**Background**
A contract packer builds the machines for its own packing halls. It needs a cell that portions three dry, loose foods together (nuts, seeds and dried fruit, in pieces up to 12 mm) and packs each mixed portion in a bag formed from a film reel. The cell is a vertical bagger with three dosing stations. Twelve are to be built a year.

**Goals**
- Pack at least 15 bags a minute, in continuous shifts.
- Dose two of the foods at 120 to 140 ml a bag each, and the third at 400 to 430 ml. Any value between must be possible without changing parts.
- Make bags 160 mm wide and 200 to 300 mm long, with a lengthwise seam and a seal at each end.
- The whole path of the goods between dosing and bagging must open for washing with hand tools.

**Constraints**
- Film comes 350 mm wide on 76 mm cores, in reels of up to 300 mm diameter and 22 kg.
- Feeders in the hall deliver each food from above through a 100 mm spout.
- Finished bags drop onto a take-away belt that comes in from the front, 80 mm above the floor.
- Room with the doors shut: 4.0 m long, 2.3 m deep and 3.5 m high.
- Mass: at most 2,000 kg.
- Supply: 400 V three-phase, 8 kW, and air at 6 bar.
- A fitter with tools (1,500 N) must be able to stand on any raised working surface.
- Safety distances to moving and hot parts follow ISO 13857. Opening a guard door stops the cell.

# The design

**What the bag asks for**

Fifteen bags a minute leaves 4 s a bag. I plan 3.0 s: 0.9 s to step the goods on and draw film, 0.9 s to dose, close and fill, 0.5 s to cut, 0.7 s to open. The largest portion is 140 + 140 + 430 = 710 ml. A bag 160 wide needs a film tube 320 round, so the filling tube is 100 mm across and the web's last 30 mm make the seam.

**Getting three foods into one tube**

The direct way is three dosers with chutes into one funnel. With the middle one over the funnel, the outer two stand 600 mm off, and at 40 degrees their goods slide 600 / cos 40° = 780 mm. Sticky fruit slides slower than nuts, so stragglers would fall between the closing jaws. Instead, cups on an oval loop pass under the dosers and empty over the bagger. Each doser fills while another cup empties.

The loop has 28 cups, 200 mm apart. They have no bottoms: they sweep their portions over a polished stainless bed to one flap, so there is one gate instead of 28. A cup holds 4,660 mm² × 186 mm = 866 ml. A loose acetal shoe round its foot slides on the bed.

Cups, arms and carriages come to about 35 kg, with up to 14 kg of goods. Stepping 200 mm in 0.9 s takes 1 m/s², so 50 N, plus about 85 N of friction if the goods rub at 0.6. At the pulley's 127 mm radius that is 17 N m, against the gearmotor's 60. Four-roller carriages on a V-track guide the cups, because a belt alone would let them tip. A 25 mm kerb keeps goods and water off the track.

**Doses without changing parts**

An auger would crush nuts, so I use a six-pocket acetal wheel between a ground dead plate and the hopper's floor. Steel sleeves of 42 mm inside diameter telescope into 45.5 mm pockets, and a central M16 screw raises or lowers all six. Each millimetre adds 1.63 ml. The two low wheels give 52 to 77 ml a pocket and the high one 173 to 237. With two pockets a bag, that is 104 to 154 ml and 346 to 474 ml.

About 100 N of goods on the wheel, at a friction of 0.6 and 85 mm radius, drag with 5 N m. The gearmotor gives 45, which leaves a reserve for jams.

**Drawing and sealing the film**

Two rubber-backed belts draw the film down the tube. Two 25 mm bores at 1.5 bar press each belt on with 147 N and open it 15 mm for threading. Each servo could pull 22 N m / 0.032 m = 690 N, so grip is the limit, and it needs a test with the real film. The dancer stores 2 × 440 mm × sin 30° = 440 mm, more than a 300 mm bag, so the reel needn't start and stop with the belts.

The lengthwise seal is made by a 340 mm brass bar, pushed by a 32 mm cylinder with 480 N against a silicone strip on the tube. That push bends the tube itself by 0.05 mm, but it also twists the 12 mm hanger plate: 106,000 N mm × 155 mm / (77,000 N/mm² × 86,400 mm⁴) = 0.0025 rad, or 0.6 mm at the forming collar's foot. The gap there is 1 mm, so the film's run is to be tested.

The cross jaws need force only at the end of their travel. Air would take a 91 mm bore for 3.9 kN at 6 bar, so in practice a 100 mm cylinder with a long stroke. A double crank does better: 150 N m at 12 degrees before dead centre moves each jaw 19.1 mm per radian, and 150 / (2 × 0.0191) = 3.9 kN. Each jaw travels 105 mm. The crank pulls the front jaw by two hardened 30 mm rods, so the closing force stays within the linkage. Disc springs let the front jaw give over the seam's extra plies. The knife rides inside the front jaw, between the two seals.

**Standing it up**

A separate four-legged table for the loop would have to be aligned to the bagger. I rest the deck's left end on the welded bagger housing and only its right end on two legs.

The worst place is the front corner beside the housing, where the deck's front beam hangs on the end of the 40 × 60 × 4 tie beam, 584 mm past its first bolt. With the fitter and about 1,000 N of dead load there, 2,500 N × 584 mm / 10,300 mm³ = 142 N/mm², against 205 for 304. It holds, but it is the frame's most stressed member.

**Twelve a year**

That number pays for no moulds or castings. Sheet parts are laser-cut and folded, frames sawn and welded, shafts turned, and hoppers and funnel spun. Housing, bed, cups and hoppers are stainless 304; deck plates, station tables and hopper floors are aluminium; cup shoes, flap and dosing wheels are acetal. Welding pulls, so the bed's track holes are drilled after it, and dead plates and cup discs carry 0.5 mm to grind off. I buy the forming shoulder, whose curved fold is a specialist's work, as well as track, carriages, belts, gearmotors, cylinders and bearings.

**Wires, hoses and heat**

Eight servo drives sit in a closed cabinet at the housing's right end. Each motor has one hybrid cable; those of the dosers come down through the deck. Jaws and sealer each collect their heater and probe leads in a box on the carrier, from which one flexing cable runs to a plug beside the stroke. A worn cable is then changed without opening the cabinet. Five valves in the left wing feed the cylinders.

**Building and washing**

The housing comes first, then jaws, film drive, bag tunnel, film carriage, the lower guard's fixed sides and the cabinet's contents. The leg frame and deck follow, then the bed with its track and cups, the tamper, the stations, the upper panes and the doors. For washing, the deck's guard panes and the hood's lids and straight skirts unscrew, the cups lift out and the shoes slide out sideways.

**Check against the brief**

- Rate: met on paper, 3.0 s or 20 bags a minute. Sealing time, and whether the goods land clear of the closing jaws, are to be tested.
- Continuous shifts: not shown. At that rate the jaws make 1,200 strokes an hour; the wear life of link bushes, linear bearings, belts and cup shoes is to be worked out before release.
- Doses: met by volume at both ends of each range; the spread from bag to bag is to be tested. Pieces of 12 mm have 42 mm sleeves to fall through; whether sticky fruit leaves them in time needs a trial too.
- Bags: met for size. The bar seals 330 mm in one stroke, and the jaws are 190 mm long for a 160 mm bag. Between its two 20 mm seals a 200 mm bag holds about 0.8 litres at most, so the largest portion in the shortest bag is to be tested.
- Washing: met with hand tools for the loop, but there are many small screws. That is the price of a closed hood. The chute can't come out from under the bed; it is washed in place, through the flap's opening and from the front, and that reach is to be tested.
- Film: met. The cones fit 76 mm cores, and the shaft carries 22 kg at about 11 N/mm².
- Feeders: met, with inlet tubes of 116 mm inside diameter.
- Take-away belt: met. The chute's lowest edge is 97 mm above the floor.
- Room: as drawn, 3.51 × 2.08 × 3.09 m over clamps, handles and inlets, against 4.0 × 2.3 × 3.5 m. The depth is met only if the missing rear guard fits in what is left.
- Mass: 1,750 kg by estimate, against 2,000. That leaves 250 kg for the rear guard, the hot parts' covers and the roof's props, whose mass is still to be added up; to be weighed.
- Power: the heaters take 2.6 kW. The busiest step adds 3.4 kW of motors and 0.24 kW of controls, so 6.2 kW. Met on paper, to be measured.
- Air: met. At 6 bar a 32 mm bore gives the 480 N I count on, and the belt slides need only 1.5 bar.
- Fitter on the deck: met on paper, 142 of 205 N/mm² at the worst corner; to be proved by a load test, since the dead load there is an estimate. The lower guard's 8 mm roof beside the deck doesn't carry him yet: it hangs on four screws at its rear edge, two a side, and at its front edge he bends it there with 1,500 N × 364 mm / (2 × 853 mm³) = 320 N/mm², more than 304 or 6061-T6 yields at. It must be propped near its front edge, clear of the doors.
- Safety: not yet met. Each door has a coded switch that removes torque, heater power and air, but the jaws and the sealing bar stay hot for a while, within reach of an open door: in a hall at 20 °C, a jaw's 2.3 kg of steel sheds about 0.4 W/K and takes 2.3 × 480 / 0.4 × ln(140 / 35) = 3,800 s to cool from 160 to 55 °C. Doors locked for that hour would halt packing at every jam, so all but the sealing faces must get insulating covers; their thickness, and their room between rods, knife and film, are still to be worked out. Each guard door carries a burn warning, and gloves for work near the bare faces come with the cell. The way for an arm from the guard's lower edge through the bag tunnel to the jaws is about 880 mm, against 850 in ISO 13857. That margin is thin, so it is to be measured on the first cell. It counts only where the gap under the guard is at most 120 mm. Over the take-away belt the doors end 200 mm above the floor, which leaves 120 mm for the bags. Beside the belt that edge would leave 80 mm too much, so there doors and panes reach down to 120 mm above the floor. The doors' higher part is as wide as the bag chute, 230 mm, and a belt at least that wide fills it; the packer must still be asked for the belt's width. The floor of the housing's left wing lies 340 mm up, so the left plinth plate runs on to the wing's front and shuts the way under it down to 120 mm too. At the rear the reel and film rollers turn in the open; there the distance is missed. A closed guard must go round them, with a switched door for changing the reel and air slots for the cabinet's fan, which draws from there; 2.3 − 2.08 = 0.22 m of depth is left for it, and its mass comes on top of the 1,750 kg.

One more weak spot: the tamper only clears the funnel's throat. It doesn't settle goods in the bag, so bulky mixes may need a longer bag.

I haven't yet drawn the covers on the hot parts, the rear guard or the roof's props into the model that follows, and I won't release it for building until all three are in.

design.py (build123d, millimetres) builds the pieces and their assembly, and ends with product, the parts list, where each made piece names the folder of its shop programs. Its other words: bodies: what moves as one, the first standing still; joins: how the copies of a body hold; joints: a tree, each at 0 in the pose drawn; stops: copies that meet at the end of a range; loops: pins that close a linkage; couples: gears, screws, belts and cables; cables: drawn only; order: each copy with the way it comes from, and how far; show: about six seconds of the product at work; carries: the load of its use; yearly: how many are made in a year; spec: the ratings, loads, sizes and flows of such a product; drives: what moves each axis; tools: tool points with their payload. Part 1 of 7:

FILE: design.py
"""Multi-filling, multi-packing robot cell: a vertical bagger under a deck with an oval cup conveyor and three rotary dosers."""

from collections import namedtuple
from math import acos, asin, atan2, cos, degrees, dist, hypot, pi, radians, sin, sqrt, tan

from build123d import *

# The origin lies on the floor under the front left guard post; x runs along the deck, y to the rear.


def grid(us, vs):
    return [(u, v) for u in us for v in vs]


def square(u, v, half):
    return grid((u - half, u + half), (v - half, v + half))


def polar(r, angle, centre=(0, 0)):
    return centre[0] + r * cos(radians(angle)), centre[1] + r * sin(radians(angle))


SIDES = (-1, 1)
PITCH = {4: 0.7, 5: 0.8, 6: 1, 8: 1.25, 10: 1.5, 12: 1.75, 16: 2}  # ISO 261, coarse
CLEAR = {4: 4.5, 5: 5.5, 6: 6.6, 8: 9, 10: 11, 12: 13.5, 16: 17.5}  # ISO 273, medium
SEAT_GRIP = 0.02  # holes this much under size grip dowels, and outer rings that turn
WASHERS = {6: (12, 6.4, 1.6), 8: (16, 8.4, 1.6), 10: (20, 10.5, 2)}  # ISO 7089: outside, bore, thickness
WIDE_WASHERS = {4: (12, 4.3, 1.6), 5: (15, 5.3, 2), 6: (17, 6.4, 3)}  # DIN 7349, for slots and wide holes
SINK = 2.24  # head of ISO 10642 over its thread
LEAD_IN = 0.6

# Deck, legs and braces
DECK_Z, DECK_T, DECK_EDGE, DECK_SEAM = 1900, 20, 55, 1980
UNDER_Z = DECK_Z - DECK_T
SPAN_X, SPAN_Y = 3360, 1100
NOTCH_HALF, NOTCH_Y = 235, 210
LEG_D, LEG_WALL, LEG_Z, PLUG_T, HEAD_T = 80, 4, 100, 12, 10
LEG_BOLTS = [(-85, -28), (-85, 32), (-85, 85), (28, 85)]
BEAM_W, BEAM_H, BEAM_WALL, BEAM_END = 40, 60, 4, 2930
BRACE_T, BRACE_BAR, BRACE_X, BRACE_LOW, BRACE_TIE = 8, 50, 2660, 1150, 1570
STRUT_X, STRUT_Y = 3010, 310
FOOT_H, FOOT_STUD, RAIL_SLEEVE_D, TIE_SLEEVE_D = 35, 180, 25, 20
RIVET_NUT_D, RIVET_NUT_HEAD, RIVET_NUT_L = 11, 14, 18  # M8, countersunk

# Upper guard
POST_XS = (0, 1080, 1680, 2280, 2880, SPAN_X)
PANE_POSTS = (0, 1080, 2280, SPAN_X)
POST_D, POST_WALL, GUARD_H, CAP_T = 60, 3, 850, 3
FLANGE_D, FLANGE_T, FLANGE_BOLT = 110, 8, 30
CROSS_D, CROSS_WALL, CROSS_Z, CROSS_IN = 45, 3, 2350, 10
PANE_T, PANE_OFF, PANE_BOLT, PANE_HOLE = 6, 62, 22, 9
BRACKET_T, BRACKET_W, BRACKET_H, BRACKET_EYE, CLAMP_T = 4, 80, 42, 28, 3
BRACKET_ZS = (1990, 2680)

# Bagger housing
LEFT_X, RIGHT_X, WING_X, FRONT_Y, REAR_Y = -60, 1270, 400, 470, 1100
RAIL_S, RAIL_WALL, RAIL_Z, RAIL_END, FOOT_IN = 80, 4, 110, 1505, 40
RAILS = {"Left": (280, 105), "Right": (1130, 395)}  # x, and y of the front end
CROSS_RAIL_YS = (500, 1060)
PLINTH_Z, PLINTH_XS = RAIL_Z + RAIL_S, (304, 1154)
FLOOR_Z, FLOOR_T, WALL_T, FRONT_T, TOP_T, TOP_W = 340, 6, 4, 10, 8, 55
WALL_Z0, WALL_Z1 = FLOOR_Z + FLOOR_T, UNDER_Z - TOP_T
BEHIND_Y = FRONT_Y + FRONT_T
DOOR = (485, 1067, 352, 1765)  # y from, y to, z from, z to
DOOR_LAP, DOOR_GAP, GASKET_T, DOOR_HINGE, HINGE_ZS, LOCK = 25, 2, 3, (1280.5, 1085), (560, 1560), (548, 795)
WINDOW, BLUE_PLATE = (660, 930, 930, 1400), (495, 1055, 385, 645)
STIFFENER, STIFFENER_W, STIFFENER_D, STIFFENER_WALL, LATCH_ZS = (572, 1010, 385, 1712), 40, 20, 2, (460, 1560)  # the door's inner frame, and two latches in line with the lock
HATCH = (60, 1040, 420, 1780)
GAUGE, REGULATOR = (200, 1090), (130, 950)

# Oval cup conveyor
OVAL_Y, OVAL_XS, OVAL_R, BED_Z, BED_T, BED_SEAM = 550, (430, 2945), 260, 2050, 6, 1480
SKIRT_T, SKIRT_Z, RIM_Z, RIM_T, RIM_R, LID_R, LID_T, RIM_SEAM = 2, BED_Z - BED_T, 2245, 4, 232, 246, 2, 1690
LID_SEAMS = (690, 1545, 2400)  # the middle one lets the lids slide out under the dosers
SKIRT_XS = (OVAL_XS[0], (OVAL_XS[0] + LID_SEAMS[-1]) / 2, LID_SEAMS[-1], OVAL_XS[1])  # the straight skirts unscrew for washing, in lengths that pass between the guard's posts
HOOD_POST_W, HOOD_POST_T, SKIRT_GAP, SKIRT_BOLT_ZS, KERB_R, KERB_T, KERB_H = 25, 6, 0.5, (BED_Z + 25, RIM_Z - 25), 125, 2, 25
STAND_D, STAND_WALL, STAND_FOOT, PAD_D = 70, 4, 12, 130
PADDED = grid((900, BED_SEAM, 2510), (OVAL_Y - 220, OVAL_Y + 220))
STANDS = PADDED + grid((485, 2865), (OVAL_Y - 220, OVAL_Y + 220)) + [(235, OVAL_Y), (3140, OVAL_Y)]
RIB_XS, RIB_Y, RIB_H, RIB_T = (900, 2865), 115, 50, 8
BELT_PITCH, LOOP_TEETH, LOOP_W, LOOP_Z = 10, 80, 32, 36
DRIVE_X, LOOP_SPAN, CUP_PITCH, CUP_PHASE = 480, 2400, 200, 15  # the phase stops a cup under each spout
IDLER_X = DRIVE_X + LOOP_SPAN
TRACK_R, TRACK_HALF, TRACK_MID, CARRIAGE_Z, ARM_T, CLEAT_R, CLEAT_PIN, CLEAT_WALL = 80, 12.5, 12, 30, 6, 140.5, 8, 0.9
CLEAT_ROOT, CLEAT_TIP, CLEAT_UP, CUP_COLLAR_D, CUP_COLLAR_T = 129.5, 143.5, 5, 87, 3
ROLLER_OFF, ROLLER_HALF = TRACK_HALF + 10.05, 14  # a carriage's rollers from the track's centre line, and the inner two from its middle
CUP_R, CUP_D, CUP_WALL, CUP_H, CUP_LIFT, CUP_SHOE_D, CUP_SHOE_H = 190, 80, 1.5, 180, 6, 104, 15
TRACK_SCREWS, BEND_SCREWS, TRACK_DOWELS, BEND_DOWELS = range(100, LOOP_SPAN, 200), (45, 135), (70, LOOP_SPAN - 70), (60, 150)
TAKE_UP_T, TAKE_UP_BOLTS, JACK_X, JACK_Z = 10, (-150, -60), IDLER_X - 200, 7.5
DROP = (DRIVE_X + CUP_PHASE + CUP_PITCH, OVAL_Y - CUP_R)  # where the cups empty
FLAP_HALF, FLAP_BACK, FLAP_DOWN, FLAP_GAP, LUG_T, FLAP_SWING = 43, 72, 31, 1.5, 6, 70
FLAP_LAP, FLAP_SLIT, FLAP_RELIEF = 7, 0.5, 20  # how far the flap's ledge reaches beyond its pad, the pad's play in the bed, and the rebate that clears the chute
RAMP_H, RAMP_ANGLE = 1.5, 15  # leads goods that stay in a cup off the shut flap
TOWER, TOWER_S, TOWER_WALL, TOWER_TOP = (975, OVAL_Y + CUP_R), 80, 2, 2530

# Dosing stations, about the doser's axis on top of the cross tubes
Station = namedtuple("Station", "x y turn wheel trim rim_d hopper bridge inlet spindle")
STATIONS = [Station(1380, OVAL_Y + CUP_R, 0, 45, 8, 300, 170, 570, 365, 440),
            Station(1980, OVAL_Y - CUP_R, 180, 45, 8, 355, 200, 450, 305, 440),
            Station(2580, OVAL_Y + CUP_R, 0, 135, 20, 300, 270, 585, 500, 620)]
TABLE_Z, TABLE_T, SADDLES, SADDLE_BOLT = CROSS_Z + CROSS_D / 2, 12, grid((-300, 300), (-85, 85)), 33
UPRIGHT_D, UPRIGHT_H, UPRIGHTS, EYE_D, SPINDLES = 50, 672, [(-225, -62), (225, -62)], 90, [(-235, 15), (235, 15), (120, -150)]
DOSER_S, DOSER_H, DOSER_BOLT, DOSER_AXIS, DOSER_PIN = 90, 130, 32, 72, 17
DEAD_D, DEAD_T, WHEEL_D, WHEEL_GAP, POCKET_R, POCKET_D, POCKETS = 300, 7.5, 230, 0.4, 85, 45.5, 6
WHEEL_Z = TABLE_T + DOSER_H + DEAD_T + WHEEL_GAP
DISC_T, CUP_SLEEVE_D, CUP_SLEEVE_WALL, FACE_STOCK = 9.5, 45, 1.5, 0.5  # dead plate and cup disc are ground by the stock after welding
TRIM_SCREW_L, TRIM_HEAD, HUB_D, HUB_GRIP, HUB_FLANGE_D, HUB_FLANGE_T = 110, 10, 20, 0.08, 35, 3
WIPER_ANGLE, WIPER_T, WIPER_R, CONE_R, CONE_FOOT, CONE_H, CONE_NECK_D, CONE_NECK_H = 55, 2, 125, 58, 18, 60, 50, 18
HOPPER_T, HOPPER_FOOT, HOPPER_MOUTH, HOPPER_BOLTS = 1.5, 130, 108, [polar(118, a) for a in (45, 135, 225, 315)]
INLET_D, INLET_H, INLET_WALL, SPOUT_D, SPOUT_WALL, LEVEL_EYE = 120, 220, 2, 55, 3, (-105, -62)

# Forming set and film drive, about the filling tube
TUBE_X, TUBE_Y, TUBE_D, TUBE_WALL, TUBE_Z0, TUBE_Z1 = 770, 140, 100, 4, 885, 1590
FUNNEL_D, FUNNEL_H, FUNNEL_T = 260, 110, 1.5
FORMAT_Z, FORMAT_T, FORMAT_ARM, FORMAT_ARM_T, FORMAT_KNOBS, ARM_BOLT_ZS = 1288, 12, 242.5, 15, (-80, 90), (1210, 1265)
HANGER_X, HANGER_Y, HANGER_Z, HANGER_T, HANGER_HOLE = 205, 40, 1530, 12, 10.2
FILM_GAUGE, PULL_SQUEEZE, PAD_T, PAD_W, PAD_FLAT = 0.1, 0.3, 1, 12, 0.4  # two plies of film; what the belts' rubber gives; the seam's backing, and the depth of its flat
SHOULDER_R, SHOULDER_T, SHOULDER_BOLTS, SHOULDER_ROLLER = 51, 2, [polar(64, a) for a in (45, 135, 225, 315)], (330, 1348)
SHOULDER_H, SHOULDER_SLOPE, SHOULDER_FOLD, WING_HALF = 175, 50, (-0.094, 0.018), 180  # the fold's terms of third and fourth degree
PULL_TEETH, PULL_W, PULL_X, PULL_Z, PULL_SPAN, PULL_FACE, PULL_PLATE_T = 20, 25, 87, 945, 230, 25, 12
PULL_PILLARS, SHOE_BOLTS = [(83, 15), (83, 215)], [(-17, 70), (-17, 160)]
SLIDE_U, SLIDE_S, SLIDE_H, BELT_OPEN = 70, 110, 62, 15
SEAL_Z, SEAL_L, SEAL_STROKE, STAY_X, SEAL_GUIDE, SEAL_BOLTS = 1088, 340, 20, 290, 70, (-110, 110)
BAR_D, BAR_W, HEATER_D, HEATER_IN, INSULATOR_T, SEAL_BACK_T, BRIDGE_T = 35, 22, 10, 11, 10, 15, 12
SEAL_Y = TUBE_Y - TUBE_D / 2 + PAD_FLAT - PAD_T - FILM_GAUGE - SEAL_STROKE  # the bar's face
BRIDGE_Y = SEAL_Y - BAR_D - INSULATOR_T - SEAL_BACK_T - 3
CHUTE_W, CHUTE_H, CHUTE_L, CHUTE_T, CHUTE_SLOPE, CHUTE_END, CHUTE_EAR = 170, 70, 290, 2, 40, (65, 1712), (240, 125)
CHUTE_TURN = degrees(atan2(DROP[1] - TUBE_Y, DROP[0] - TUBE_X))
TAMPER_HALF, TAMPER_DEEP, TAMPER_Z, TAMPER_T, TAMPER_FOOT, TAMPER_STROKE, LOCK_ROD = 90, 65, 2164, 4, 185, 125, (-40, 2100)
TAMPER_BOLTS = grid([TUBE_X + s * (NOTCH_HALF + 22) for s in SIDES], (TUBE_Y - 40, TUBE_Y + 20))

# Cross jaws
JAW_Z, JAW_L, JAW_BOLT, JAW_ROW, ROD_X, ROD_D, CARRIER_T = 760, 190, 70, 12.5, 160, 30, 20
CRANK_R, LINK_L, LINK_T, PIN_D, LEVER_T, SHUT, OPEN = 75, 325, 10, 16, 40, 12, 109
REAR_STANDOFF, FRONT_STANDOFF, CLEVIS_L, RETURN_W, KNIFE_STROKE, KNIFE_T, KNIFE_DROP = 10, 45, 50, 50, 20, 2, 11
BUSH_D, BUSH_L, BUSH_FLANGE, BUSH_BOLTS = 45, 64, 10, [polar(30, a) for a in (45, 135, 225, 315)]  # LMF30
BEARER_Y, SHELF_Z, SHELF_T = 800, 703, 12
JAW_H, RIB_PITCH, GROOVE_DEEP, JAW_MESH = 45, 3, 1.2, 0.76  # how far the ribs enter each other over two plies
STACK_D, STACK_L, STACK_DISCS, STACK_T, STACK_BOLT_D = 31.5, 20, 9, 1.75, 16  # DIN 2093 A 31.5, free 22.05
LEAD_BOX_BOLTS, DUCT, DUCT_S, DUCT_WALL, DUCT_END, PLUG_L = grid((-19, 19), [0]), (1140, 1000), 60, 4, -50, 60


def reach(angle):
    """From the crankshaft to a link's far pin."""
    return CRANK_R * cos(radians(angle)) + sqrt(LINK_L**2 - (CRANK_R * sin(radians(angle))) ** 2)


JAW_STROKE = reach(SHUT) - reach(OPEN)
JAW_FACE = JAW_STROKE - JAW_MESH / 2  # each jaw from the tube's axis, open
CRANK_Y = TUBE_Y + JAW_FACE + BAR_D + REAR_STANDOFF + CARRIER_T + CLEVIS_L / 2 + reach(OPEN)

# Film carriage
FILM_HALF, FILM_T, FILM_END, FILM_Z0, FILM_Z1, FILM_FLANGE = 500, 4, 1650, 400, 1470, 60
FILM_BOLTS = grid([TUBE_X + s * (FILM_HALF - 40) for s in SIDES], (460, 930, 1410))
REEL, REEL_D, FILM_W, CORE_D, REEL_SHAFT_D, CHUCK_L = (1265, 700), 300, 350, 76, 30, 75
ROLLER_D, ROLLERS, SHORT_ROLLER = 50, [(1200, 1330), (1380, 1330), (1560, 1420)], 470
DANCER, DANCER_ROLLERS, DANCER_SWING, DANCER_ARM_T, FLAG_STOP, FLAG_SENSE = (1600, 1000), (-310, -130), 30, 8, 130, 90

# Lower guard, from the tube's centre plane, and screen
DOOR_Y, DOOR_HALF, FACET_ANGLE, SIDE_HALF, GUARD_Z0, BELT_EDGE, GUARD_Z1 = -380, 350, 65, 472, 120, 200, 1866  # the doors end at BELT_EDGE over the take-away belt
FACET_L = (SIDE_HALF - DOOR_HALF) / cos(radians(FACET_ANGLE))
FACET_Y = DOOR_Y + FACET_L * sin(radians(FACET_ANGLE))
HOOP_W, HOOP_T, HOOP_ZS, PIVOT, MAST, MAST_D = 25, 10, (290, 860, 1430, 1820), (338, -398), (497, -90), 28
FACET_BOLTS, SIDE_BOLTS, SHORT_BOLTS, JAMB_Y, LEAF_BOLTS = (45, 235), (-40, 330), (-40,), 380, (-60, -35)
HANDLE, HANDLE_SPAN, INTERLOCK, BURN_SIGN = (40, 1150), 120, (28, 1350), (190, 1250)
RAIL_LEVEL, RAIL_BOLT = 2, -300  # which of a door's leaves runs on across it as a rail
HEADER_X, HEADER_L, HEADER_H, HEADER_BOLT, ACTUATOR_T = 60, 90, 34, 33, 12
GUARD_FLOOR_Z, GUARD_FLOOR_GAP, GUARD_FLOOR_YS, BEARER_BOLT_ZS = 430, 5, (-300, -60, 180, 420), (370, 415)
ROOF_T, ROOF_BOLTS = 8, [(TUBE_X + s * x, -28) for s in SIDES for x in (375, 420)]
SCREEN_X, SCREEN_Z, SCREEN_Y, SCREEN_W, SCREEN_H, SCREEN_T, LOOP_D = 1515, 1612, -165, 466, 327, 2, 20
DISPLAY_UP, DISPLAY_BOLTS, BUTTON_DOWN, BUTTON_XS, SCREEN_BOLTS = 30, grid((-207, 207), (-117, 117)), -128, (-60, 60, 130), (-150, 150)

# Bought servo gearmotors: flange, pilot, half bolt square, bolt, gearbox length, motor square and length, shaft, shoulder and tip over the flange, key and how far it stands out, end thread
Servo = namedtuple("Servo", "flange pilot bolt m gear motor long shaft shoulder tip key proud end")
LOOP_SERVO = Servo(90, 60, 35, 6, 130, 80, 180, 25, 18, 74, 8, 3, 10)
PULL_SERVO = Servo(80, 50, 32, 6, 100, 80, 150, 16, 22, 51, 5, 2, 5)
JAW_SERVO = Servo(120, 90, 49, 8, 170, 120, 250, 32, 37, 76, 10, 3, 12)
REEL_SERVO = Servo(80, 50, 32, 6, 80, 60, 140, 16, 8, 38, 5, 2, 5)
CYLINDER_S, CYLINDER_BOLT, CYLINDER_BASE, ROD_THREAD = 47, 16.25, 44, 14  # ISO 21287, bore 32

# Places where several pieces meet
BEAM_YS = (-BRACE_T / 2 - BEAM_W / 2, SPAN_Y + BRACE_T / 2 + BEAM_W / 2)
CROSS_BEAM_XS = (RIGHT_X + BEAM_W / 2, DECK_SEAM - BEAM_W / 2, DECK_SEAM + BEAM_W / 2, BRACE_X - BEAM_W / 2)
BEAM_SCREW_XS, CROSS_SCREW_YS, TIE_YS = (1450, 1850, 2120, 2750), (200, 900), (560, 760, 1020)
TOP_SCREWS = [(120, 28), (340, 28), (-32, 300), (-32, 800), (200, 1072), (700, 1072), (1240, 1072), (1240, 498), (1050, 498)]
BEAM_SCREWS = [(x, y) for y in BEAM_YS for x in BEAM_SCREW_XS] + grid(CROSS_BEAM_XS, CROSS_SCREW_YS)
POSTS = grid(POST_XS, (0, SPAN_Y))
FLANGE_SCREWS = [p for x, y in POSTS for p in square(x, y, FLANGE_BOLT)]
LEG_SCREWS = [(SPAN_X + u, y + s * v) for y, s in ((0, 1), (SPAN_Y, -1)) for u, v in LEG_BOLTS]
EAR_SCREWS = [polar(s * CHUTE_EAR[1], CHUTE_TURN + 90, polar(CHUTE_EAR[0], CHUTE_TURN, (TUBE_X, TUBE_Y))) for s in SIDES]

# Cabinet and cable ways
PANEL_X, PANEL_T, PANEL, PANEL_WINDOW = 1035, 6, (522, 1022, 395, 1730), (548, 996, 438, 1690)
PANEL_SCREWS = grid((PANEL[0] + 12, PANEL[1] - 12), range(PANEL[2] + 25, PANEL[3], 320))
TUNNEL_HALF, TUNNEL_Z0, TUNNEL_Z1, TUNNEL_T = 205, 1305, 1430, 2
VENTS, VENT_BOLTS, REAR_STOP = {"Filter fan": (1150, 590), "Outlet filter": (1150, 1750)}, grid((-40, 40), (-84, 84)), (100, 1400)
TRAY_Y, TRAY_Z, TRAY_W, TRAY_L = 980, 1780, 80, 1240
RISERS, HOSE_RISER, SCREEN_PORT = [(1175, 980), (2060, 980), (2420, 980)], (290, 240), (560, 1790)
FRONT_PORTS = [(TUBE_X - 215, 880), (TUBE_X + 215, 880), (1150, 1790)]
HOSE_Z, MARK = 860, (TUBE_X + 150, REAR_Y + 30, 1371)
PORT_D, WIDE_PORT_D, MARK_PORT, FLOOR_PORT = 30, 60, (MARK[0], MARK[2] - 100), (TUBE_X + 120, round(CRANK_Y))
VALVES, MAINS, MAIN_SWITCH, AIR_INLET, REAR_PORT = (240, 1300), (1150, 440), (1150, 1600), (20, 440), (180, 900)
SWITCH_BOLTS, SWITCH_BODY, SWITCH_TERMINALS = square(0, 0, 24), 58, grid((-14.5, 14.5), (-28.4, -41.2))
MOTOR_COLLAR_D, MOTOR_COLLAR_WALL, SCREEN_BACK_Z, SCREEN_SIDE, SEAL_W, SEAL_GAP = 140, 2, -57, 61, 15, 2
MOTOR_WAY = (TUBE_X - 330, TUBE_X + 80, round(CRANK_Y) - 80, round(CRANK_Y) + 80)  # in the floor, to take the jaw gearmotor out sideways


# ---------------------------------------------------------------- Features and places

UP, DOWN, LEFT, RIGHT, FRONT, BACK = (0, 0, 1), (0, 0, -1), (-1, 0, 0), (1, 0, 0), (0, -1, 0), (0, 1, 0)
ADD, CUT, KEEP = Mode.ADD, Mode.SUBTRACT, Mode.INTERSECT
ON, UNDER = (Align.CENTER, Align.CENTER, Align.MIN), (Align.CENTER, Align.CENTER, Align.MAX)
HERE = [Location()]


def aim(point, way, x_way=None):
    """The place at a point whose z axis looks one way."""
    return Location(Plane(point, x_dir=x_way, z_dir=way))


def wall(y):
    """For a plate drawn in x and z, with its back at y."""
    return Location(Plane.XZ.offset(-y))


def side(x):
    """For a plate drawn in y and z, with its left face at x."""
    return Location(Plane.YZ.offset(x))


def at_x(x, points):
    return [(x, y, z) for y, z in points]


def at_y(y, points):
    return [(x, y, z) for x, z in points]


def at_z(z, points):
    return [(x, y, z) for x, y in points]


def inset(frame, by):
    return frame[0] + by, frame[1] - by, frame[2] + by, frame[3] - by


def corners(frame):
    return grid(frame[:2], frame[2:])


def rect(x0, x1, y0, y1, r=0, mode=ADD):
    with Locations(((x0 + x1) / 2, (y0 + y1) / 2)):
        RectangleRounded(x1 - x0, y1 - y0, r, mode=mode) if r else Rectangle(x1 - x0, y1 - y0, mode=mode)


def shape(points, r=0, mode=ADD):
    """A polygon with corners of radius r."""
    if sum(a[0] * b[1] - a[1] * b[0] for a, b in zip(points, [*points[1:], points[0]])) < 0:
        points = points[::-1]
    face = Face(Wire.make_polygon([(*p, 0) for p in points]))
    add(face.fillet_2d(r, face.vertices()) if r else face, mode=mode)


def discs(d, points=((0, 0),), mode=ADD):
    if points:
        with Locations(*points):
            Circle(d / 2, mode=mode)


def pierce(d, points=((0, 0),)):
    discs(d, points, CUT)


def slots(length, d, points, angle=0, mode=CUT):
    with Locations(*points):
        SlotCenterToCenter(length, d, rotation=angle, mode=mode)


def block(x0, x1, y0, y1, z0, z1, mode=ADD):
    with Locations(((x0 + x1) / 2, (y0 + y1) / 2, (z0 + z1) / 2)):
        Box(abs(x1 - x0), abs(y1 - y0), abs(z1 - z0), mode=mode)


def barrel(d, z0, z1, points=((0, 0),), mode=ADD):
    with Locations(*at_z(z0, points)):
        Cylinder(d / 2, z1 - z0, align=ON, mode=mode)


def studs(d, mouths, way, length):
    with Locations(*[aim(p, way) for p in mouths]):
        Cylinder(d / 2, length, align=ON)


def holes(d, mouths, way, depth, point=False):
    """Holes into a face that looks one way; a blind one ends in the drill's point."""
    with Locations(*[aim(p, way) for p in mouths]):
        Cylinder(d / 2, depth, align=UNDER, mode=CUT)
    if point:
        with Locations(*[aim(p, way) * Pos(0, 0, -depth) for p in mouths]):
            Cone(0, d / 2, d / 2 / tan(radians(59)), align=UNDER, mode=CUT)


def tapped(m, mouths, way, depth):
    """Blind threads, with the core hole two pitches deeper."""
    holes(m, mouths, way, depth)
    holes(round(m - PITCH[m] + 0.01, 1), mouths, way, depth + 2 * PITCH[m], point=True)


def sunk(m, mouths, way, depth):
    """Holes for countersunk screws."""
    holes(CLEAR[m], mouths, way, depth)
    with Locations(*[aim(p, way) for p in mouths]):
        Cone(0, SINK * m / 2, SINK * m / 2, align=UNDER, mode=CUT)


def lead_in(d, mouths, way):
    """Chamfers the mouths of bores that take a pin, bush or bearing."""
    with Locations(*[aim(p, way) for p in mouths]):
        Cone(d / 2 - LEAD_IN, d / 2 + LEAD_IN, 2 * LEAD_IN, align=UNDER, mode=CUT)


def rivet_holes(mouths, way, depth):
    """Holes for countersunk rivet nuts."""
    holes(RIVET_NUT_D, mouths, way, depth)
    with Locations(*[aim(p, way) for p in mouths]):
        Cone(RIVET_NUT_D / 2, RIVET_NUT_HEAD / 2, (RIVET_NUT_HEAD - RIVET_NUT_D) / 2, align=UNDER, mode=CUT)


def turned(points):
    """The half section of a round piece, as (radius, z), for revolve()."""
    return Face(Wire.make_polygon([(r, 0, z) for r, z in points]))


def bent(points, t, r):
    """The section of sheet t thick that is folded along a line of points, with inside radius r."""
    line = Wire.make_polygon([(*p, 0) for p in points], close=False)
    line = line.fillet_2d(r + t / 2, [v for v in line.vertices() if min(dist((v.X, v.Y), p) for p in (points[0], points[-1])) > 1e-6])
    left, right = (line.offset_2d(t / 2, side=s, closed=False) for s in (Side.LEFT, Side.RIGHT))
    ends = [min((right @ 0, right @ 1), key=lambda q: (q - left @ k).length) for k in (0, 1)]
    return Face(Wire([*left.edges(), *right.edges(), *(Edge.make_line(left @ k, ends[k]) for k in (0, 1))]))


def tube(d, thickness, length):
    with BuildPart() as p:
        barrel(d, 0, length)
        barrel(d - 2 * thickness, 0, length, mode=CUT)
    return p.part


def box_tube(w, h, thickness):
    """The section of a hollow bar."""
    with BuildSketch() as s:
        RectangleRounded(w, h, 2 * thickness)
        RectangleRounded(w - 2 * thickness, h - 2 * thickness, thickness, mode=CUT)
    return s.sketch


def pillar(d, length, m_foot, m_head):
    """A round bar with a thread in each end."""
    with BuildPart() as p:
        barrel(d, 0, length)
        chamfer(p.edges().filter_by(GeomType.CIRCLE), 1)
        for m, z, way in ((m_foot, 0, DOWN), (m_head, length, UP)):
            if m:
                tapped(m, [(0, 0, z)], way, 2.5 * m)
    return p.part


def washer(d, bore, t):
    with BuildPart() as p:
        with BuildSketch():
            discs(d)
            pierce(bore)
        extrude(amount=t)
    return p.part


# ---------------------------------------------------------------- Parts list

PIECES, AT = {}, {}  # for each piece its entry in the product, and the places of its copies
STEEL, ALU, SHEET_ALU, ACETAL = "stainless steel 304", "aluminium 6061-T6", "aluminium 5052-H32", "acetal (POM)"
GREY, DARK, VIOLET, WHITE, BLACK = "#8a8885 paint", "#5f5e5d paint", "#7b74c4 paint", "#ecebe6 plastic", "black plastic"
BLUE_CLEAR, GREEN_CLEAR = "#9fd3e6 clear", "#7fd07a clear"
COMMON = {  # standard parts of one size that serve in several places stand on the list once
    "Foot nut": ("Foot nut", "Foot top nut"),
    "Guard washer": ("Guard washer", "Leaf washer", "Interlock washer", "Header washer", "Keeper washer", "Fork washer", "Guard floor washer"),
    "Leaf screw": ("Leaf screw", "Fork screw", "Guard floor screw"),
    "Guard screw": ("Guard screw", "Interlock screw", "Header screw"),
    "Air unit screw": ("Gauge screw", "Air unit screw"),
    "Bush screw, thread lock": ("Frame bush screw, thread lock", "Carrier bush screw, thread lock"),
    "Cap screw M6x12": ("Tongue screw", "Panel screw"),
    "Cap screw M6x16": ("Tamper cylinder screw", "Wing hoop screw"),
    "Cap screw M6x20": ("Take-up screw", "Hoop screw"),
    "Cap screw M6x25": ("Saddle screw", "Doser motor screw", "Carrier screw", "Pull motor screw"),
    "Cap screw M8x20": ("Pillar foot screw", "Chute screw", "Tamper foot screw"),
    "Cap screw M8x25": ("Post screw", "Format arm screw", "Slide screw", "Pull axle screw", "Dancer roller screw", "Roof screw", "Floor bearer screw"),
    "Cap screw M8x30": ("Shoulder roller screw", "Collar jack screw"),
    "Cap screw M8x40": ("Jack screw", "Dancer stop screw", "Reel shaft screw"),
    "Cap screw M10x30": ("Hanger top screw", "Hanger foot screw", "Pillar rear screw", "Bracket screw", "Bearing bolt"),
    "Cap screw M12x35": ("Stand screw", "Upright screw"),
    "Cap screw M4x10, thread lock": ("Lead box screw, thread lock", "Knife screw, thread lock"),
    "Cap screw M6x40, thread lock": ("Cleat screw, thread lock", "Rear jaw screw, thread lock"),
    "Countersunk screw M6x16": ("Conveyor motor screw", "Dead plate screw"),
    "Countersunk screw M6x30, thread lock": ("Knife cylinder screw, thread lock", "Knife guide screw, thread lock"),
    "Countersunk screw M8x25, thread lock": ("Sealer rod screw, thread lock", "Jaw motor screw, thread lock"),
    "Button screw M4x6": ("Blue plate screw", "Lid screw"),
    "Button screw M4x8": ("Tray screw", "Screen screw", "Valve screw", "Screen back screw"),
    "Button screw M4x12": ("Window screw", "Filter screw"),
    "Button screw M6x8": ("Floor cover screw", "Skirt screw"),
    "Button screw M6x12": ("Service panel screw", "Bag chute screw"),
    "Button screw M6x16": ("Unwind motor screw", "Handle screw"),
    "Button screw M8x20": ("Hood screw", "Long roller screw"),
    "Washer M8": ("Wheel washer", "Tamper washer", "Pull axle washer"),
    "Thick washer M6": ("Take-up washer", "Handle washer", "Flap washer"),
    "Nut M8": ("Lock nut", "Dancer stop nut"),
    "Nut M10": ("Tie nut", "Bearing nut"),
    "Weld nut M6": ("Service panel nut", "Pane nut"),
    "Lock housing nut": ("Lock housing nut", "Latch housing nut"),
    "Star knob M8x25": ("Format knob", "Bridge knob"),
    "Star knob M8x30": ("Station knob", "Inlet knob"),
    "Linear bush": ("Frame bush", "Carrier bush"),
    "Wall bush": ("Wall bush", "Panel bush"),
}
LISTED = {use: name for name, uses in COMMON.items() for use in uses}


def made(name, material, places, finish=None, **more):
    finish = finish or {STEEL: "stainless steel", ACETAL: WHITE}.get(material, "aluminium")
    PIECES[name] = {"folder": name.lower().replace(" ", "_").replace("-", "_"), "material": material, "finish": finish, **more}
    AT[name] = places


def bought(name, what, places, material=None, finish=None, grams=None, **more):
    known = {"material": material, "finish": finish, "grams": grams, **more}
    PIECES[name] = {"bought": what, **{k: v for k, v in known.items() if v is not None}}
    AT[name] = places


def screws(name, what, points, way, on=HERE):
    """Stainless screws or nuts that bear at the points and come from one way."""
    bought(name, what, AT.get(name, []) + [place * aim(p, way) for place in on for p in points], finish="stainless steel")


def washered(name, washer_name, what, points, way, on=HERE, wide=False):
    """Screws on washers that lie at the points."""
    m = int(what.split("M")[1].split("x")[0])
    d, _, t = (WIDE_WASHERS if wide else WASHERS)[m]
    screws(washer_name, f"thick washer DIN 7349 M{m}, {d} x {t}, stainless" if wide else f"ISO7089 M{m}", points, way, on)
    PIECES[washer_name].update({"material": STEEL} if wide else {})
    screws(name, what, [Vector(p) + Vector(way) * t for p in points], way, on)


def threads(m, mouths, way, depth, male=False, pitch=None):
    return [{"male": male, "d": m, "pitch": pitch or PITCH[m], "from": list(p), "to": [a - b * depth for a, b in zip(p, way)]} for p in mouths]


def placed(piece, name):
    return [place * piece for use in COMMON.get(name, [name]) for place in AT[use]]


# ---------------------------------------------------------------- Standard parts and units


def make_screw(what):
    """ISO 4762 cap, ISO 7380 button, ISO 10642 countersunk and ISO 4026 set screws."""
    kind, size = what.split()
    m, length = (float(v) for v in size.lstrip("M").split("x"))
    shank = [(0, -length), (m / 2 - 0.5, -length), (m / 2, 0.5 - length)]
    if kind == "ISO4762":
        r, top = {4: 7, 5: 8.5, 6: 10, 8: 13, 10: 16, 12: 18}[m] / 2, m
        head = [(m / 2, 0), (r, 0), (r, 0.9 * m), (r - 0.1 * m, m)]
    elif kind == "ISO10642":
        top, head = 0, [(m / 2, (1 - SINK) * m / 2), (SINK * m / 2, 0)]
    elif kind == "ISO4026":
        top, head = 0, [(m / 2, 0)]
    else:
        r, top = {4: 7.6, 5: 9.5, 6: 10.5, 8: 14}[m] / 2, 0.55 * m
        head = [(m / 2, 0), (r, 0), (r, 0.15 * top), (0.85 * r, 0.55 * top), (0.45 * r, top)]
    with BuildPart() as p:
        revolve(turned([*shank, *head, (0, top)]), Axis.Z)
        with BuildSketch(Plane.XY.offset(top)):
            RegularPolygon((0.4 if kind == "ISO4762" else 0.25 if kind == "ISO4026" else 0.31) * m, 6, major_radius=False)
        extrude(amount=-0.4 * m, mode=CUT)
    return p.part


def make_nut(m):
    """ISO 4032."""
    flats, high = {6: (10, 5.2), 8: (13, 6.8), 10: (16, 8.4), 12: (18, 10.8), 16: (24, 14.8)}[m]
    with BuildPart() as p:
        with BuildSketch():
            RegularPolygon(flats / 2, 6, major_radius=False)
            pierce(m)
        extrude(amount=high)
    return p.part


def make_washer(m, wide=False):
    return washer(*(WIDE_WASHERS if wide else WASHERS)[m])


WELD_NUTS = {6: (11, 5, 8), 8: (14, 6.5, 10.5)}  # DIN 929: across flats, height, and the hole that its collar centres in


def make_weld_nut(m):
    flats, high, collar = WELD_NUTS[m]
    with BuildPart() as p:
        with BuildSketch():
            RegularPolygon(flats / 2, 6, major_radius=False)
        extrude(amount=high)
        barrel(collar, -0.9, 0)
        barrel(m, -0.9, high, mode=CUT)
    return p.part


def weld_nuts(name, m, points, way, on=HERE):
    bought(name, f"hexagon weld nut DIN 929 M{m}, stainless", [place * aim(p, way) for place in on for p in points], STEEL, "stainless steel", m - 2,
           threads=threads(m, [(0, 0, -0.9)], DOWN, WELD_NUTS[m][1] + 0.9))


def make_rivet_nut():
    """Drawn without the collar that folds up behind the wall"""
    r, head = RIVET_NUT_D / 2, RIVET_NUT_HEAD / 2
    with BuildPart() as p:
        revolve(turned([(4.5, 0), (head, 0), (r, r - head), (r, -RIVET_NUT_L), (4, -RIVET_NUT_L), (4, 8 - RIVET_NUT_L), (4.5, 8 - RIVET_NUT_L)]), Axis.Z)
    return p.part


def make_rod(d, length):
    """Threaded rod, from z = 0 down."""
    with BuildPart() as p:
        barrel(d, -length, 0)
    return p.part


def make_dowel(d, length):
    """ISO 2338."""
    with BuildPart() as p:
        barrel(d, 0, length)
        chamfer(p.edges().filter_by(GeomType.CIRCLE), d / 10)
    return p.part


def make_bearing_ring(bore, outside, width, outer):
    split = bore + 0.32 * (outside - bore)
    return washer(outside, split + 0.1, width) if outer else washer(split, bore, width)


def make_plain_bush(bore, outside, flange, length):
    """A plastic bush whose flange, 1 thick, lies on z = 0."""
    with BuildPart() as p:
        barrel(flange, 0, 1)
        barrel(outside, 1 - length, 0)
        barrel(bore + 0.04, 1 - length, 1, mode=CUT)
    return p.part


def make_star_knob(m, stud):
    """DIN 6336, 40 across; with no stud it has a threaded bush."""
    with BuildPart() as p:
        barrel(18, 0, 13)
        with BuildSketch(Plane.XY.offset(13)):
            Circle(20)
            pierce(11, [polar(21.5, k * 360 / 7) for k in range(7)])
        extrude(amount=12)
        barrel(m, -stud, 0) if stud else holes(m, [(0, 0, 0)], DOWN, 14)
    return p.part


def knobs(name, m, stud, places):
    bought(name, f"star knob 40, M{m}x{stud} stud, DIN 6336" if stud else f"star knob 40, M{m} threaded bush, DIN 6336", places, "pa6", BLACK, 30,
           threads=threads(m, [(0, 0, 0)], UP, stud, male=True) if stud else threads(m, [(0, 0, 0)], DOWN, 14))


def make_servo_case(s):
    """Gearbox, motor, encoder cap and hybrid socket, below the flange at z = 0."""
    end = -s.gear - s.long
    with BuildPart() as p:
        barrel(s.pilot, 0, 3)
        barrel(s.flange - 2, -s.gear, 0)
        for z, size, length, r in ((0, s.flange, 14, 6), (30 - s.gear, s.motor, 30, 6), (-s.gear, s.motor - 2, s.long - 35, 14), (end + 35, s.motor - 8, 35, 18)):
            with BuildSketch(Plane.XY.offset(z)):
                RectangleRounded(size, size, r)
            extrude(amount=-length)
        studs(22, [(s.motor / 2 - 8, 0, end + 18)], RIGHT, 14)
        holes(s.m, at_z(0, square(0, 0, s.bolt)), UP, 14)
        holes(s.shaft + 8.1, [(0, 0, 3)], UP, 43)
    return p.part


def make_servo_shaft(s):
    """The output shaft with its DIN 6885 key and DIN 332 centre thread."""
    with BuildPart() as p:
        barrel(s.shaft + 8, -39.9, s.shoulder)
        barrel(s.shaft - 0.01, s.shoulder, s.tip)
        block(0, s.shaft / 2 + s.proud, -s.key / 2 + 0.01, s.key / 2 - 0.01, s.shoulder + 3, s.tip - 3)
        holes(s.end, [(0, 0, s.tip)], UP, 2.5 * s.end)
    return p.part


def servo(name, what, s, places, kg):
    bought(f"{name} gearmotor", what, places, "aluminium", "black paint", kg * 950, threads=threads(s.m, at_z(0, square(0, 0, s.bolt)), UP, 14))
    bought(f"{name} output", what, places, "steel", "steel", round(0.006 * (s.shaft + 4) ** 2 * (40 + s.tip)), threads=threads(s.end, [(0, 0, s.tip)], UP, 2.5 * s.end))


def key_depth(s):
    return s.shaft / 2 + s.proud + 0.3


def keyed_bore(s, z0, z1):
    """A bore with a DIN 6885 keyway for a gearmotor's shaft."""
    barrel(s.shaft, z0, z1, mode=CUT)
    block(0, key_depth(s), -s.key / 2, s.key / 2, z0, z1, CUT)


def make_cylinder_body(stroke):
    """ISO 21287, bore 32: its front face lies on z = 0, its ports look to +x."""
    length = CYLINDER_BASE + stroke
    with BuildPart() as p:
        with BuildSketch():
            RectangleRounded(CYLINDER_S, CYLINDER_S, 5)
            with Locations((0, CYLINDER_S / 2), (0, -CYLINDER_S / 2), (-CYLINDER_S / 2, 0)):
                Rectangle(6, 6, mode=CUT)  # grooves for the reed switches
        extrude(amount=-length)
        holes(6, at_z(0, square(0, 0, CYLINDER_BOLT)), UP, 14)
        holes(12.1, [(0, 0, 0)], UP, length - 16)
        studs(12, [(CYLINDER_S / 2, 0, z) for z in (-8, 8 - length)], RIGHT, 12)  # push-in flow controls
    return p.part


def make_cylinder_rod(stroke, out):
    with BuildPart() as p:
        barrel(12, 16.1 - CYLINDER_BASE - stroke, out)
        holes(8, [(0, 0, out)], UP, ROD_THREAD)
    return p.part


def cylinder(name, stroke, out, place):
    what = f"compact air cylinder 32 x {stroke}, inside thread M8, rod {out} out, two flow controls, two reed switches"
    bought(f"{name} cylinder", what, [place], "aluminium", "aluminium", 210 + 3.4 * stroke, threads=threads(6, at_z(0, square(0, 0, CYLINDER_BOLT)), UP, 14))
    bought(f"{name} piston rod", what, [place], "stainless steel", "stainless steel", 30 + stroke, threads=threads(8, [(0, 0, out)], UP, ROD_THREAD))


def land(teeth):
    """The outside radius of a T10 or AT10 pulley."""
    return teeth * BELT_PITCH / (2 * pi) - 0.93


def on_loop(s, teeth, span):
    """The centre and outward angle at s along a belt's pitch line; it starts on the -y side of the pulley at the origin."""
    half = teeth * BELT_PITCH / 2
    back, s = divmod(s % (2 * (span + half)), span + half)
    x, angle = (s, -90) if s <= span else (span, 180 * (s - span) / half - 90)
    return ((span - x, 0), angle + 180) if back else ((x, 0), angle)


def belt_teeth(teeth, span, root):
    """The toothed inside of a belt round two equal pulleys."""
    points = []
    for k in range(teeth + 2 * span // BELT_PITCH):
        for along, deep in ((-root / 2, 0), (1 - root / 2, 2.5), (root / 2 - 1, 2.5), (root / 2, 0)):
            centre, angle = on_loop(k * BELT_PITCH + along, teeth, span)
            points.append(polar(land(teeth) + 0.1 - deep, angle, centre))
    return points


def pulley_teeth(teeth, root):
    with BuildSketch() as s:
        Circle(land(teeth))
        with PolarLocations(land(teeth), teeth):
            Polygon((-2.6, 0.8 - root / 2), (0.5, -0.4 - root / 2), (0.5, 0.4 + root / 2), (-2.6, root / 2 - 0.8), align=None, mode=CUT)
    return s.sketch


def make_sensor(d):
    """A threaded barrel sensor with its lock nut on z = 0, looking down."""
    with BuildPart() as p:
        barrel(d, -20, 30)
        barrel(d - 3, 30, 45)
        with BuildSketch():
            RegularPolygon(d / 2 + 3, 6, major_radius=False)
        extrude(amount=4)
    return p.part


def sensors(name, what, d, places):
    bought(name, f"{what} M{d}x1, 24 V", places, "brass", "nickel", 4 * d, threads=threads(d, [(0, 0, 0)], UP, 20, male=True, pitch=1))


def make_fitting(d, head, high, depth):
    """What stands through a panel hole: its collar on z = 0 and its thread behind."""
    with BuildPart() as p:
        barrel(head, 0, high)
        chamfer(p.edges().filter_by(GeomType.CIRCLE).sort_by(Axis.Z)[-1], 2)
        barrel(d, -depth, 0)
    return p.part


def make_back_nut(d, depth=0):
    """A fitting's nut, with the contact block that it carries."""
    with BuildPart() as p:
        with BuildSketch():
            RegularPolygon(d / 2 + 3.5, 6, major_radius=False)
            pierce(d)
        extrude(amount=14 if depth else 6)
        if depth:
            block(-15, 15, -20, 20, 14, depth)
    return p.part


def fitting(name, what, d, places, panel, finish, grams, contacts=None, pitch=1.5):
    bought(name, what, places, "pa6", finish, grams, threads=threads(d, [(0, 0, 0)], UP, 14, male=True, pitch=pitch))
    bought(f"{name} nut", f"switch contact block, {contacts}, with screw terminals, on its M{d}x{pitch} ring" if contacts else f"back nut M{d}x{pitch}",
           [place * aim((0, 0, -panel), DOWN) for place in places], "pa6", BLACK, 20,
           threads=threads(d, [(0, 0, 0)], DOWN, 6, pitch=pitch))


# ---------------------------------------------------------------- Bagger housing: one TIG weldment

FEET = [(x, y) for x, start in RAILS.values() for y in (start + FOOT_IN, RAIL_END - FOOT_IN)]
LEGS = [(SPAN_X, 0), (SPAN_X, SPAN_Y)]
PLAN = [(LEFT_X, 0), (WING_X, 0), (WING_X, FRONT_Y), (RIGHT_X, FRONT_Y), (RIGHT_X, REAR_Y), (LEFT_X, REAR_Y)]
JAW_RODS = [(TUBE_X + s * ROD_X, JAW_Z) for s in SIDES]
BUSH_SCREWS = [(x + u, z + v) for x, z in JAW_RODS for u, v in BUSH_BOLTS]
PILLAR_SCREWS = [(TUBE_X + s * (PULL_X + u), PULL_Z + v) for s in SIDES for u, v in PULL_PILLARS]
STAY_SCREWS = [(TUBE_X + s * STAY_X, SEAL_Z) for s in SIDES]
ARM_SCREWS = grid([TUBE_X + s * FORMAT_ARM for s in SIDES], ARM_BOLT_ZS)
BAG_CHUTE_SCREWS = grid((TUBE_X - 80, TUBE_X + 80), [540])
BEARER_SCREWS = grid([TUBE_X + s * FORMAT_ARM for s in SIDES], BEARER_BOLT_ZS)
HOOP_SCREWS = {s: [(TUBE_X + s * (SIDE_HALF + HOOP_W / 2), z + HOOP_T / 2) for z in HOOP_ZS if s > 0 or z > WALL_Z0] for s in SIDES}
HATCH_SCREWS = grid((HATCH[0] - 15, HATCH[1] + 15), (HATCH[2] + 30, (HATCH[2] + HATCH[3]) / 2, HATCH[3] - 30))
GAUGE_SCREWS = [(GAUGE[0] + s * 35, GAUGE[1]) for s in SIDES]
REGULATOR_SCREWS = [(REGULATOR[0], REGULATOR[1] + s * 40) for s in SIDES]
VALVE_SCREWS = [(VALVES[0], VALVES[1] + s * 68) for s in SIDES]
FLOOR_COVER = (MOTOR_WAY[0] - 25, TUBE_X - JAW_SERVO.motor / 2 - 6, MOTOR_WAY[2] - 25, MOTOR_WAY[3] + 25)
COVER_SCREWS = corners(inset(FLOOR_COVER, 12))


def make_foot_stud():
    with BuildPart() as p:
        barrel(16, 0, FOOT_STUD)
        with BuildSketch():
            RegularPolygon(12, 6, major_radius=False)
        extrude(amount=-9)
        barrel(12, 5 - FOOT_H, -9)
    return p.part


def make_foot_base():
    with BuildPart() as p:
        revolve(turned([(0, -FOOT_H), (40, -FOOT_H), (40, 7 - FOOT_H), (17, -13), (15, -10), (6, -10), (6, 5 - FOOT_H), (0, 5 - FOOT_H)]), Axis.Z)
    return p.part


FOOT = f"levelling foot M16 x {FOOT_STUD}, base 80, 800 kg"
bought("Foot stud", FOOT, [Pos(x, y, FOOT_H) for x, y in FEET + LEGS], "stainless steel", "stainless steel", 340, threads=threads(16, [(0, 0, FOOT_STUD)], UP, FOOT_STUD, male=True))
bought("Foot base", FOOT, AT["Foot stud"], "pa6", BLACK, 60)
screws("Foot nut", "ISO4032 M16", at_z(RAIL_Z, FEET) + at_z(LEG_Z - PLUG_T, LEGS), DOWN)
screws("Foot top nut", "ISO4032 M16", at_z(PLINTH_Z, FEET) + at_z(LEG_Z, LEGS), UP)


def make_base_rail(which):
    length = RAIL_END - RAILS[which][1]
    with BuildPart() as p:
        extrude(box_tube(RAIL_S, RAIL_S, RAIL_WALL), length)
        holes(CLEAR[16], [(0, RAIL_S / 2, z) for z in (FOOT_IN, length - FOOT_IN)], BACK, RAIL_S)
    return p.part


def make_cross_rail():
    with BuildPart() as p:
        extrude(box_tube(RAIL_S, RAIL_S, RAIL_WALL), RAILS["Right"][0] - RAILS["Left"][0] - RAIL_S)
        holes(6, [(0, -RAIL_S / 2, 100)], FRONT, RAIL_WALL)  # vent
    return p.part


def make_rail_sleeve():
    """Keeps a foot's nuts from crushing the rail."""
    return tube(RAIL_SLEEVE_D, RAIL_WALL, RAIL_S - 2 * RAIL_WALL)


def make_rail_cap():
    with BuildPart() as p:
        with BuildSketch():
            RectangleRounded(RAIL_S - 2, RAIL_S - 2, 2 * RAIL_WALL - 1)
        extrude(amount=WALL_T)
    return p.part


RAIL_MID = RAIL_Z + RAIL_S / 2
for which, (x, _) in RAILS.items():
    made(f"{which} base rail", STEEL, [aim((x, RAIL_END, RAIL_MID), FRONT, RIGHT)], GREY)
made("Cross rail", STEEL, [aim((RAILS["Left"][0] + RAIL_S / 2, y, RAIL_MID), RIGHT, BACK) for y in CROSS_RAIL_YS], GREY)
made("Rail sleeve", STEEL, [Pos(x, y, RAIL_Z + RAIL_WALL) for x, y in FEET])
made("Rail cap", STEEL, [aim((x, y, RAIL_MID), way, RIGHT) for x, start in RAILS.values() for y, way in ((start, FRONT), (RAIL_END, BACK))], GREY)


def make_plinth_plate(start):
    """The left one runs on ahead of its rail, and shuts the way under the wing down to the guard's lower edge."""
    ahead = RAILS["Left"][1] - WALL_T - 1 - start
    with BuildPart() as p:
        with BuildSketch():
            rect(0, REAR_Y - start, 0, FLOOR_Z - PLINTH_Z)
            if ahead > 0:
                rect(0, ahead, GUARD_Z0 - PLINTH_Z, 0)
        extrude(amount=FLOOR_T)
    return p.part


PLINTH_YS = (0, BEHIND_Y)
made("Left plinth plate", STEEL, [side(PLINTH_XS[0]) * Pos(PLINTH_YS[0], PLINTH_Z)], GREY)
made("Right plinth plate", STEEL, [side(PLINTH_XS[1]) * Pos(PLINTH_YS[1], PLINTH_Z)], GREY)


def make_floor_plate():
    with BuildPart() as p:
        with BuildSketch():
            shape([(x, BEHIND_Y if y == FRONT_Y else y) for x, y in PLAN])
            rect(*MOTOR_WAY, 10, CUT)
            pierce(PORT_D, [FLOOR_PORT])
            pierce(6, COVER_SCREWS)
        extrude(amount=FLOOR_T)
    return p.part


def make_floor_cover():
    with BuildPart() as p:
        with BuildSketch():
            rect(*FLOOR_COVER, 6)
            pierce(CLEAR[6], COVER_SCREWS)
        extrude(amount=2)
    return p.part


def make_top_frame():
    """Set back from the walls' faces, so that its welds stay inside them; over the cabinet it is a closed lid."""
    within = lambda by: [(x + (by if x == LEFT_X else -by), y + (-by if y == REAR_Y else by)) for x, y in PLAN]
    with BuildPart() as p:
        with BuildSketch():
            shape(within(WALL_T - 1))
            shape([(min(x, PANEL_X - 25), y) for x, y in within(TOP_W)], 20, CUT)
            pierce(MOTOR_COLLAR_D - 2 * MOTOR_COLLAR_WALL, [(DRIVE_X, OVAL_Y + 2)])
            pierce(WIDE_PORT_D, RISERS[:1])
            pierce(8, TOP_SCREWS)
        extrude(amount=TOP_T)
    return p.part

def jaw_openings():
    """The window for the links, and wide holes for two linear bushes; their threads are drilled in line after welding."""
    pierce(BUSH_D + 2, JAW_RODS)
    pierce(6, BUSH_SCREWS)
    rect(TUBE_X - 110, TUBE_X + 110, JAW_Z - 40, JAW_Z + 40, 8, CUT)


def make_front_plate():
    with BuildPart() as p:
        with BuildSketch():
            rect(WING_X, RIGHT_X, PLINTH_Z, WALL_Z1)
            jaw_openings()
            rect(TUBE_X - 200, TUBE_X + 200, 1310, 1360, 10, CUT)  # film slot
            pierce(CLEAR[10], PILLAR_SCREWS + STAY_SCREWS)
            pierce(CLEAR[8], ARM_SCREWS + BEARER_SCREWS)
            pierce(CLEAR[6], HOOP_SCREWS[1])
            pierce(6, BAG_CHUTE_SCREWS)
            pierce(WIDE_PORT_D, FRONT_PORTS)
            pierce(PORT_D, [DUCT])
        extrude(amount=FRONT_T)
    return p.part


def make_right_wall():
    with BuildPart() as p:
        with BuildSketch():
            rect(BEHIND_Y, REAR_Y, WALL_Z0, WALL_Z1)
            rect(*inset(DOOR, DOOR_LAP), 15, CUT)
            pierce(CLEAR[10], grid(TIE_YS, [UNDER_Z - BEAM_H / 2]))
            slots(PORT_D, PORT_D, [(TRAY_Y, TRAY_Z + 20)])
            pierce(PORT_D, [SCREEN_PORT])
        extrude(amount=WALL_T)
    return p.part


def make_rear_wall():
    with BuildPart() as p:
        with BuildSketch():
            rect(LEFT_X + WALL_T, RIGHT_X - WALL_T, WALL_Z0, WALL_Z1)
            rect(TUBE_X - 200, TUBE_X + 200, 1375, 1425, 10, CUT)  # film slot
            pierce(WELD_NUTS[8][2], FILM_BOLTS)
            pierce(25.4, [MAINS])
            pierce(12, [MAIN_SWITCH])
            pierce(CLEAR[4], [(MAIN_SWITCH[0] + u, MAIN_SWITCH[1] + v) for u, v in SWITCH_BOLTS])
            pierce(21.3, [AIR_INLET])
            pierce(WIDE_PORT_D, [REAR_PORT])
            pierce(PORT_D, [MARK_PORT])
            pierce(22.3, [REAR_STOP])
            slots(100, 8, [(x, z + v) for x, z in VENTS.values() for v in range(-70, 71, 20)])
            pierce(CLEAR[4], [(x + u, z + v) for x, z in VENTS.values() for u, v in VENT_BOLTS])
        extrude(amount=WALL_T)
    return p.part


def make_left_wall():
    with BuildPart() as p:
        with BuildSketch():
            rect(0, REAR_Y, WALL_Z0, WALL_Z1)
            rect(*HATCH, 15, CUT)
            pierce(WELD_NUTS[6][2], HATCH_SCREWS)
        extrude(amount=WALL_T)
    return p.part


def make_wing_front():
    with BuildPart() as p:
        with BuildSketch():
            rect(LEFT_X + WALL_T, WING_X, WALL_Z0, WALL_Z1)
            pierce(CLEAR[6], HOOP_SCREWS[-1])
            pierce(CLEAR[5], GAUGE_SCREWS + REGULATOR_SCREWS)
            pierce(20, [GAUGE])
            pierce(44, [REGULATOR])
        extrude(amount=WALL_T)
    return p.part


def make_wing_side():
    with BuildPart() as p:
        with BuildSketch():
            rect(WALL_T, BEHIND_Y, WALL_Z0, WALL_Z1)
            pierce(4, VALVE_SCREWS)
            pierce(WIDE_PORT_D, [(VALVES[0], HOSE_Z)])  # for the air hoses
        extrude(amount=WALL_T)
    return p.part


def make_bearer_plate():
    with BuildPart() as p:
        with BuildSketch():
            rect(TUBE_X - 215, TUBE_X + 215, WALL_Z0, JAW_Z + 70)
            jaw_openings()
            rect(TUBE_X - 140, TUBE_X + 140, 420, 630, 30, CUT)
        extrude(amount=FRONT_T)
    return p.part


def make_crank_shelf():
    with BuildPart() as p:
        with BuildSketch():
            rect(-110, 110, BEHIND_Y - CRANK_Y, BEARER_Y - CRANK_Y)
            pierce(JAW_SERVO.pilot + 0.3)
        extrude(amount=SHELF_T)
        sunk(JAW_SERVO.m, at_z(SHELF_T, square(0, 0, JAW_SERVO.bolt)), UP, SHELF_T)
    return p.part


def make_cabinet_wall():
    """Parts the control gear from the machine, from floor to top frame; the mounting panel shuts its window."""
    with BuildPart() as p:
        with BuildSketch():
            rect(BEHIND_Y, REAR_Y - WALL_T, WALL_Z0, WALL_Z1)
            rect(*PANEL_WINDOW, 10, CUT)
            pierce(6, PANEL_SCREWS)
        extrude(amount=FLOOR_T)
    return p.part


def make_film_tunnel():
    """Joins the two film slots, so that hand, dust and water find no way into the housing."""
    half, low, high = TUNNEL_HALF + TUNNEL_T / 2, TUNNEL_T / 2, TUNNEL_Z1 - TUNNEL_Z0 + TUNNEL_T
    with BuildPart() as p:
        extrude(Plane.XZ * bent([(-half, high), (-half, low), (half, low), (half, high)], TUNNEL_T, 2), REAR_Y - WALL_T - BEHIND_Y, BACK)
    return p.part


def make_tunnel_roof():
    with BuildPart() as p:
        block(-TUNNEL_HALF - TUNNEL_T, TUNNEL_HALF + TUNNEL_T, 0, REAR_Y - WALL_T - BEHIND_Y, 0, TUNNEL_T)
    return p.part


made("Floor plate", STEEL, [Pos(0, 0, FLOOR_Z)], GREY)
made("Floor cover", STEEL, [Pos(0, 0, WALL_Z0)])
screws("Floor cover screw", "ISO7380 M6x8", at_z(WALL_Z0 + 2, COVER_SCREWS), UP)
made("Top frame", STEEL, [Pos(0, 0, WALL_Z1)], DARK)
made("Front plate", STEEL, [wall(BEHIND_Y)], DARK)
made("Right wall", STEEL, [side(RIGHT_X - WALL_T)], GREY)
made("Rear wall", STEEL, [wall(REAR_Y)], GREY)
made("Left wall", STEEL, [side(LEFT_X)], GREY)
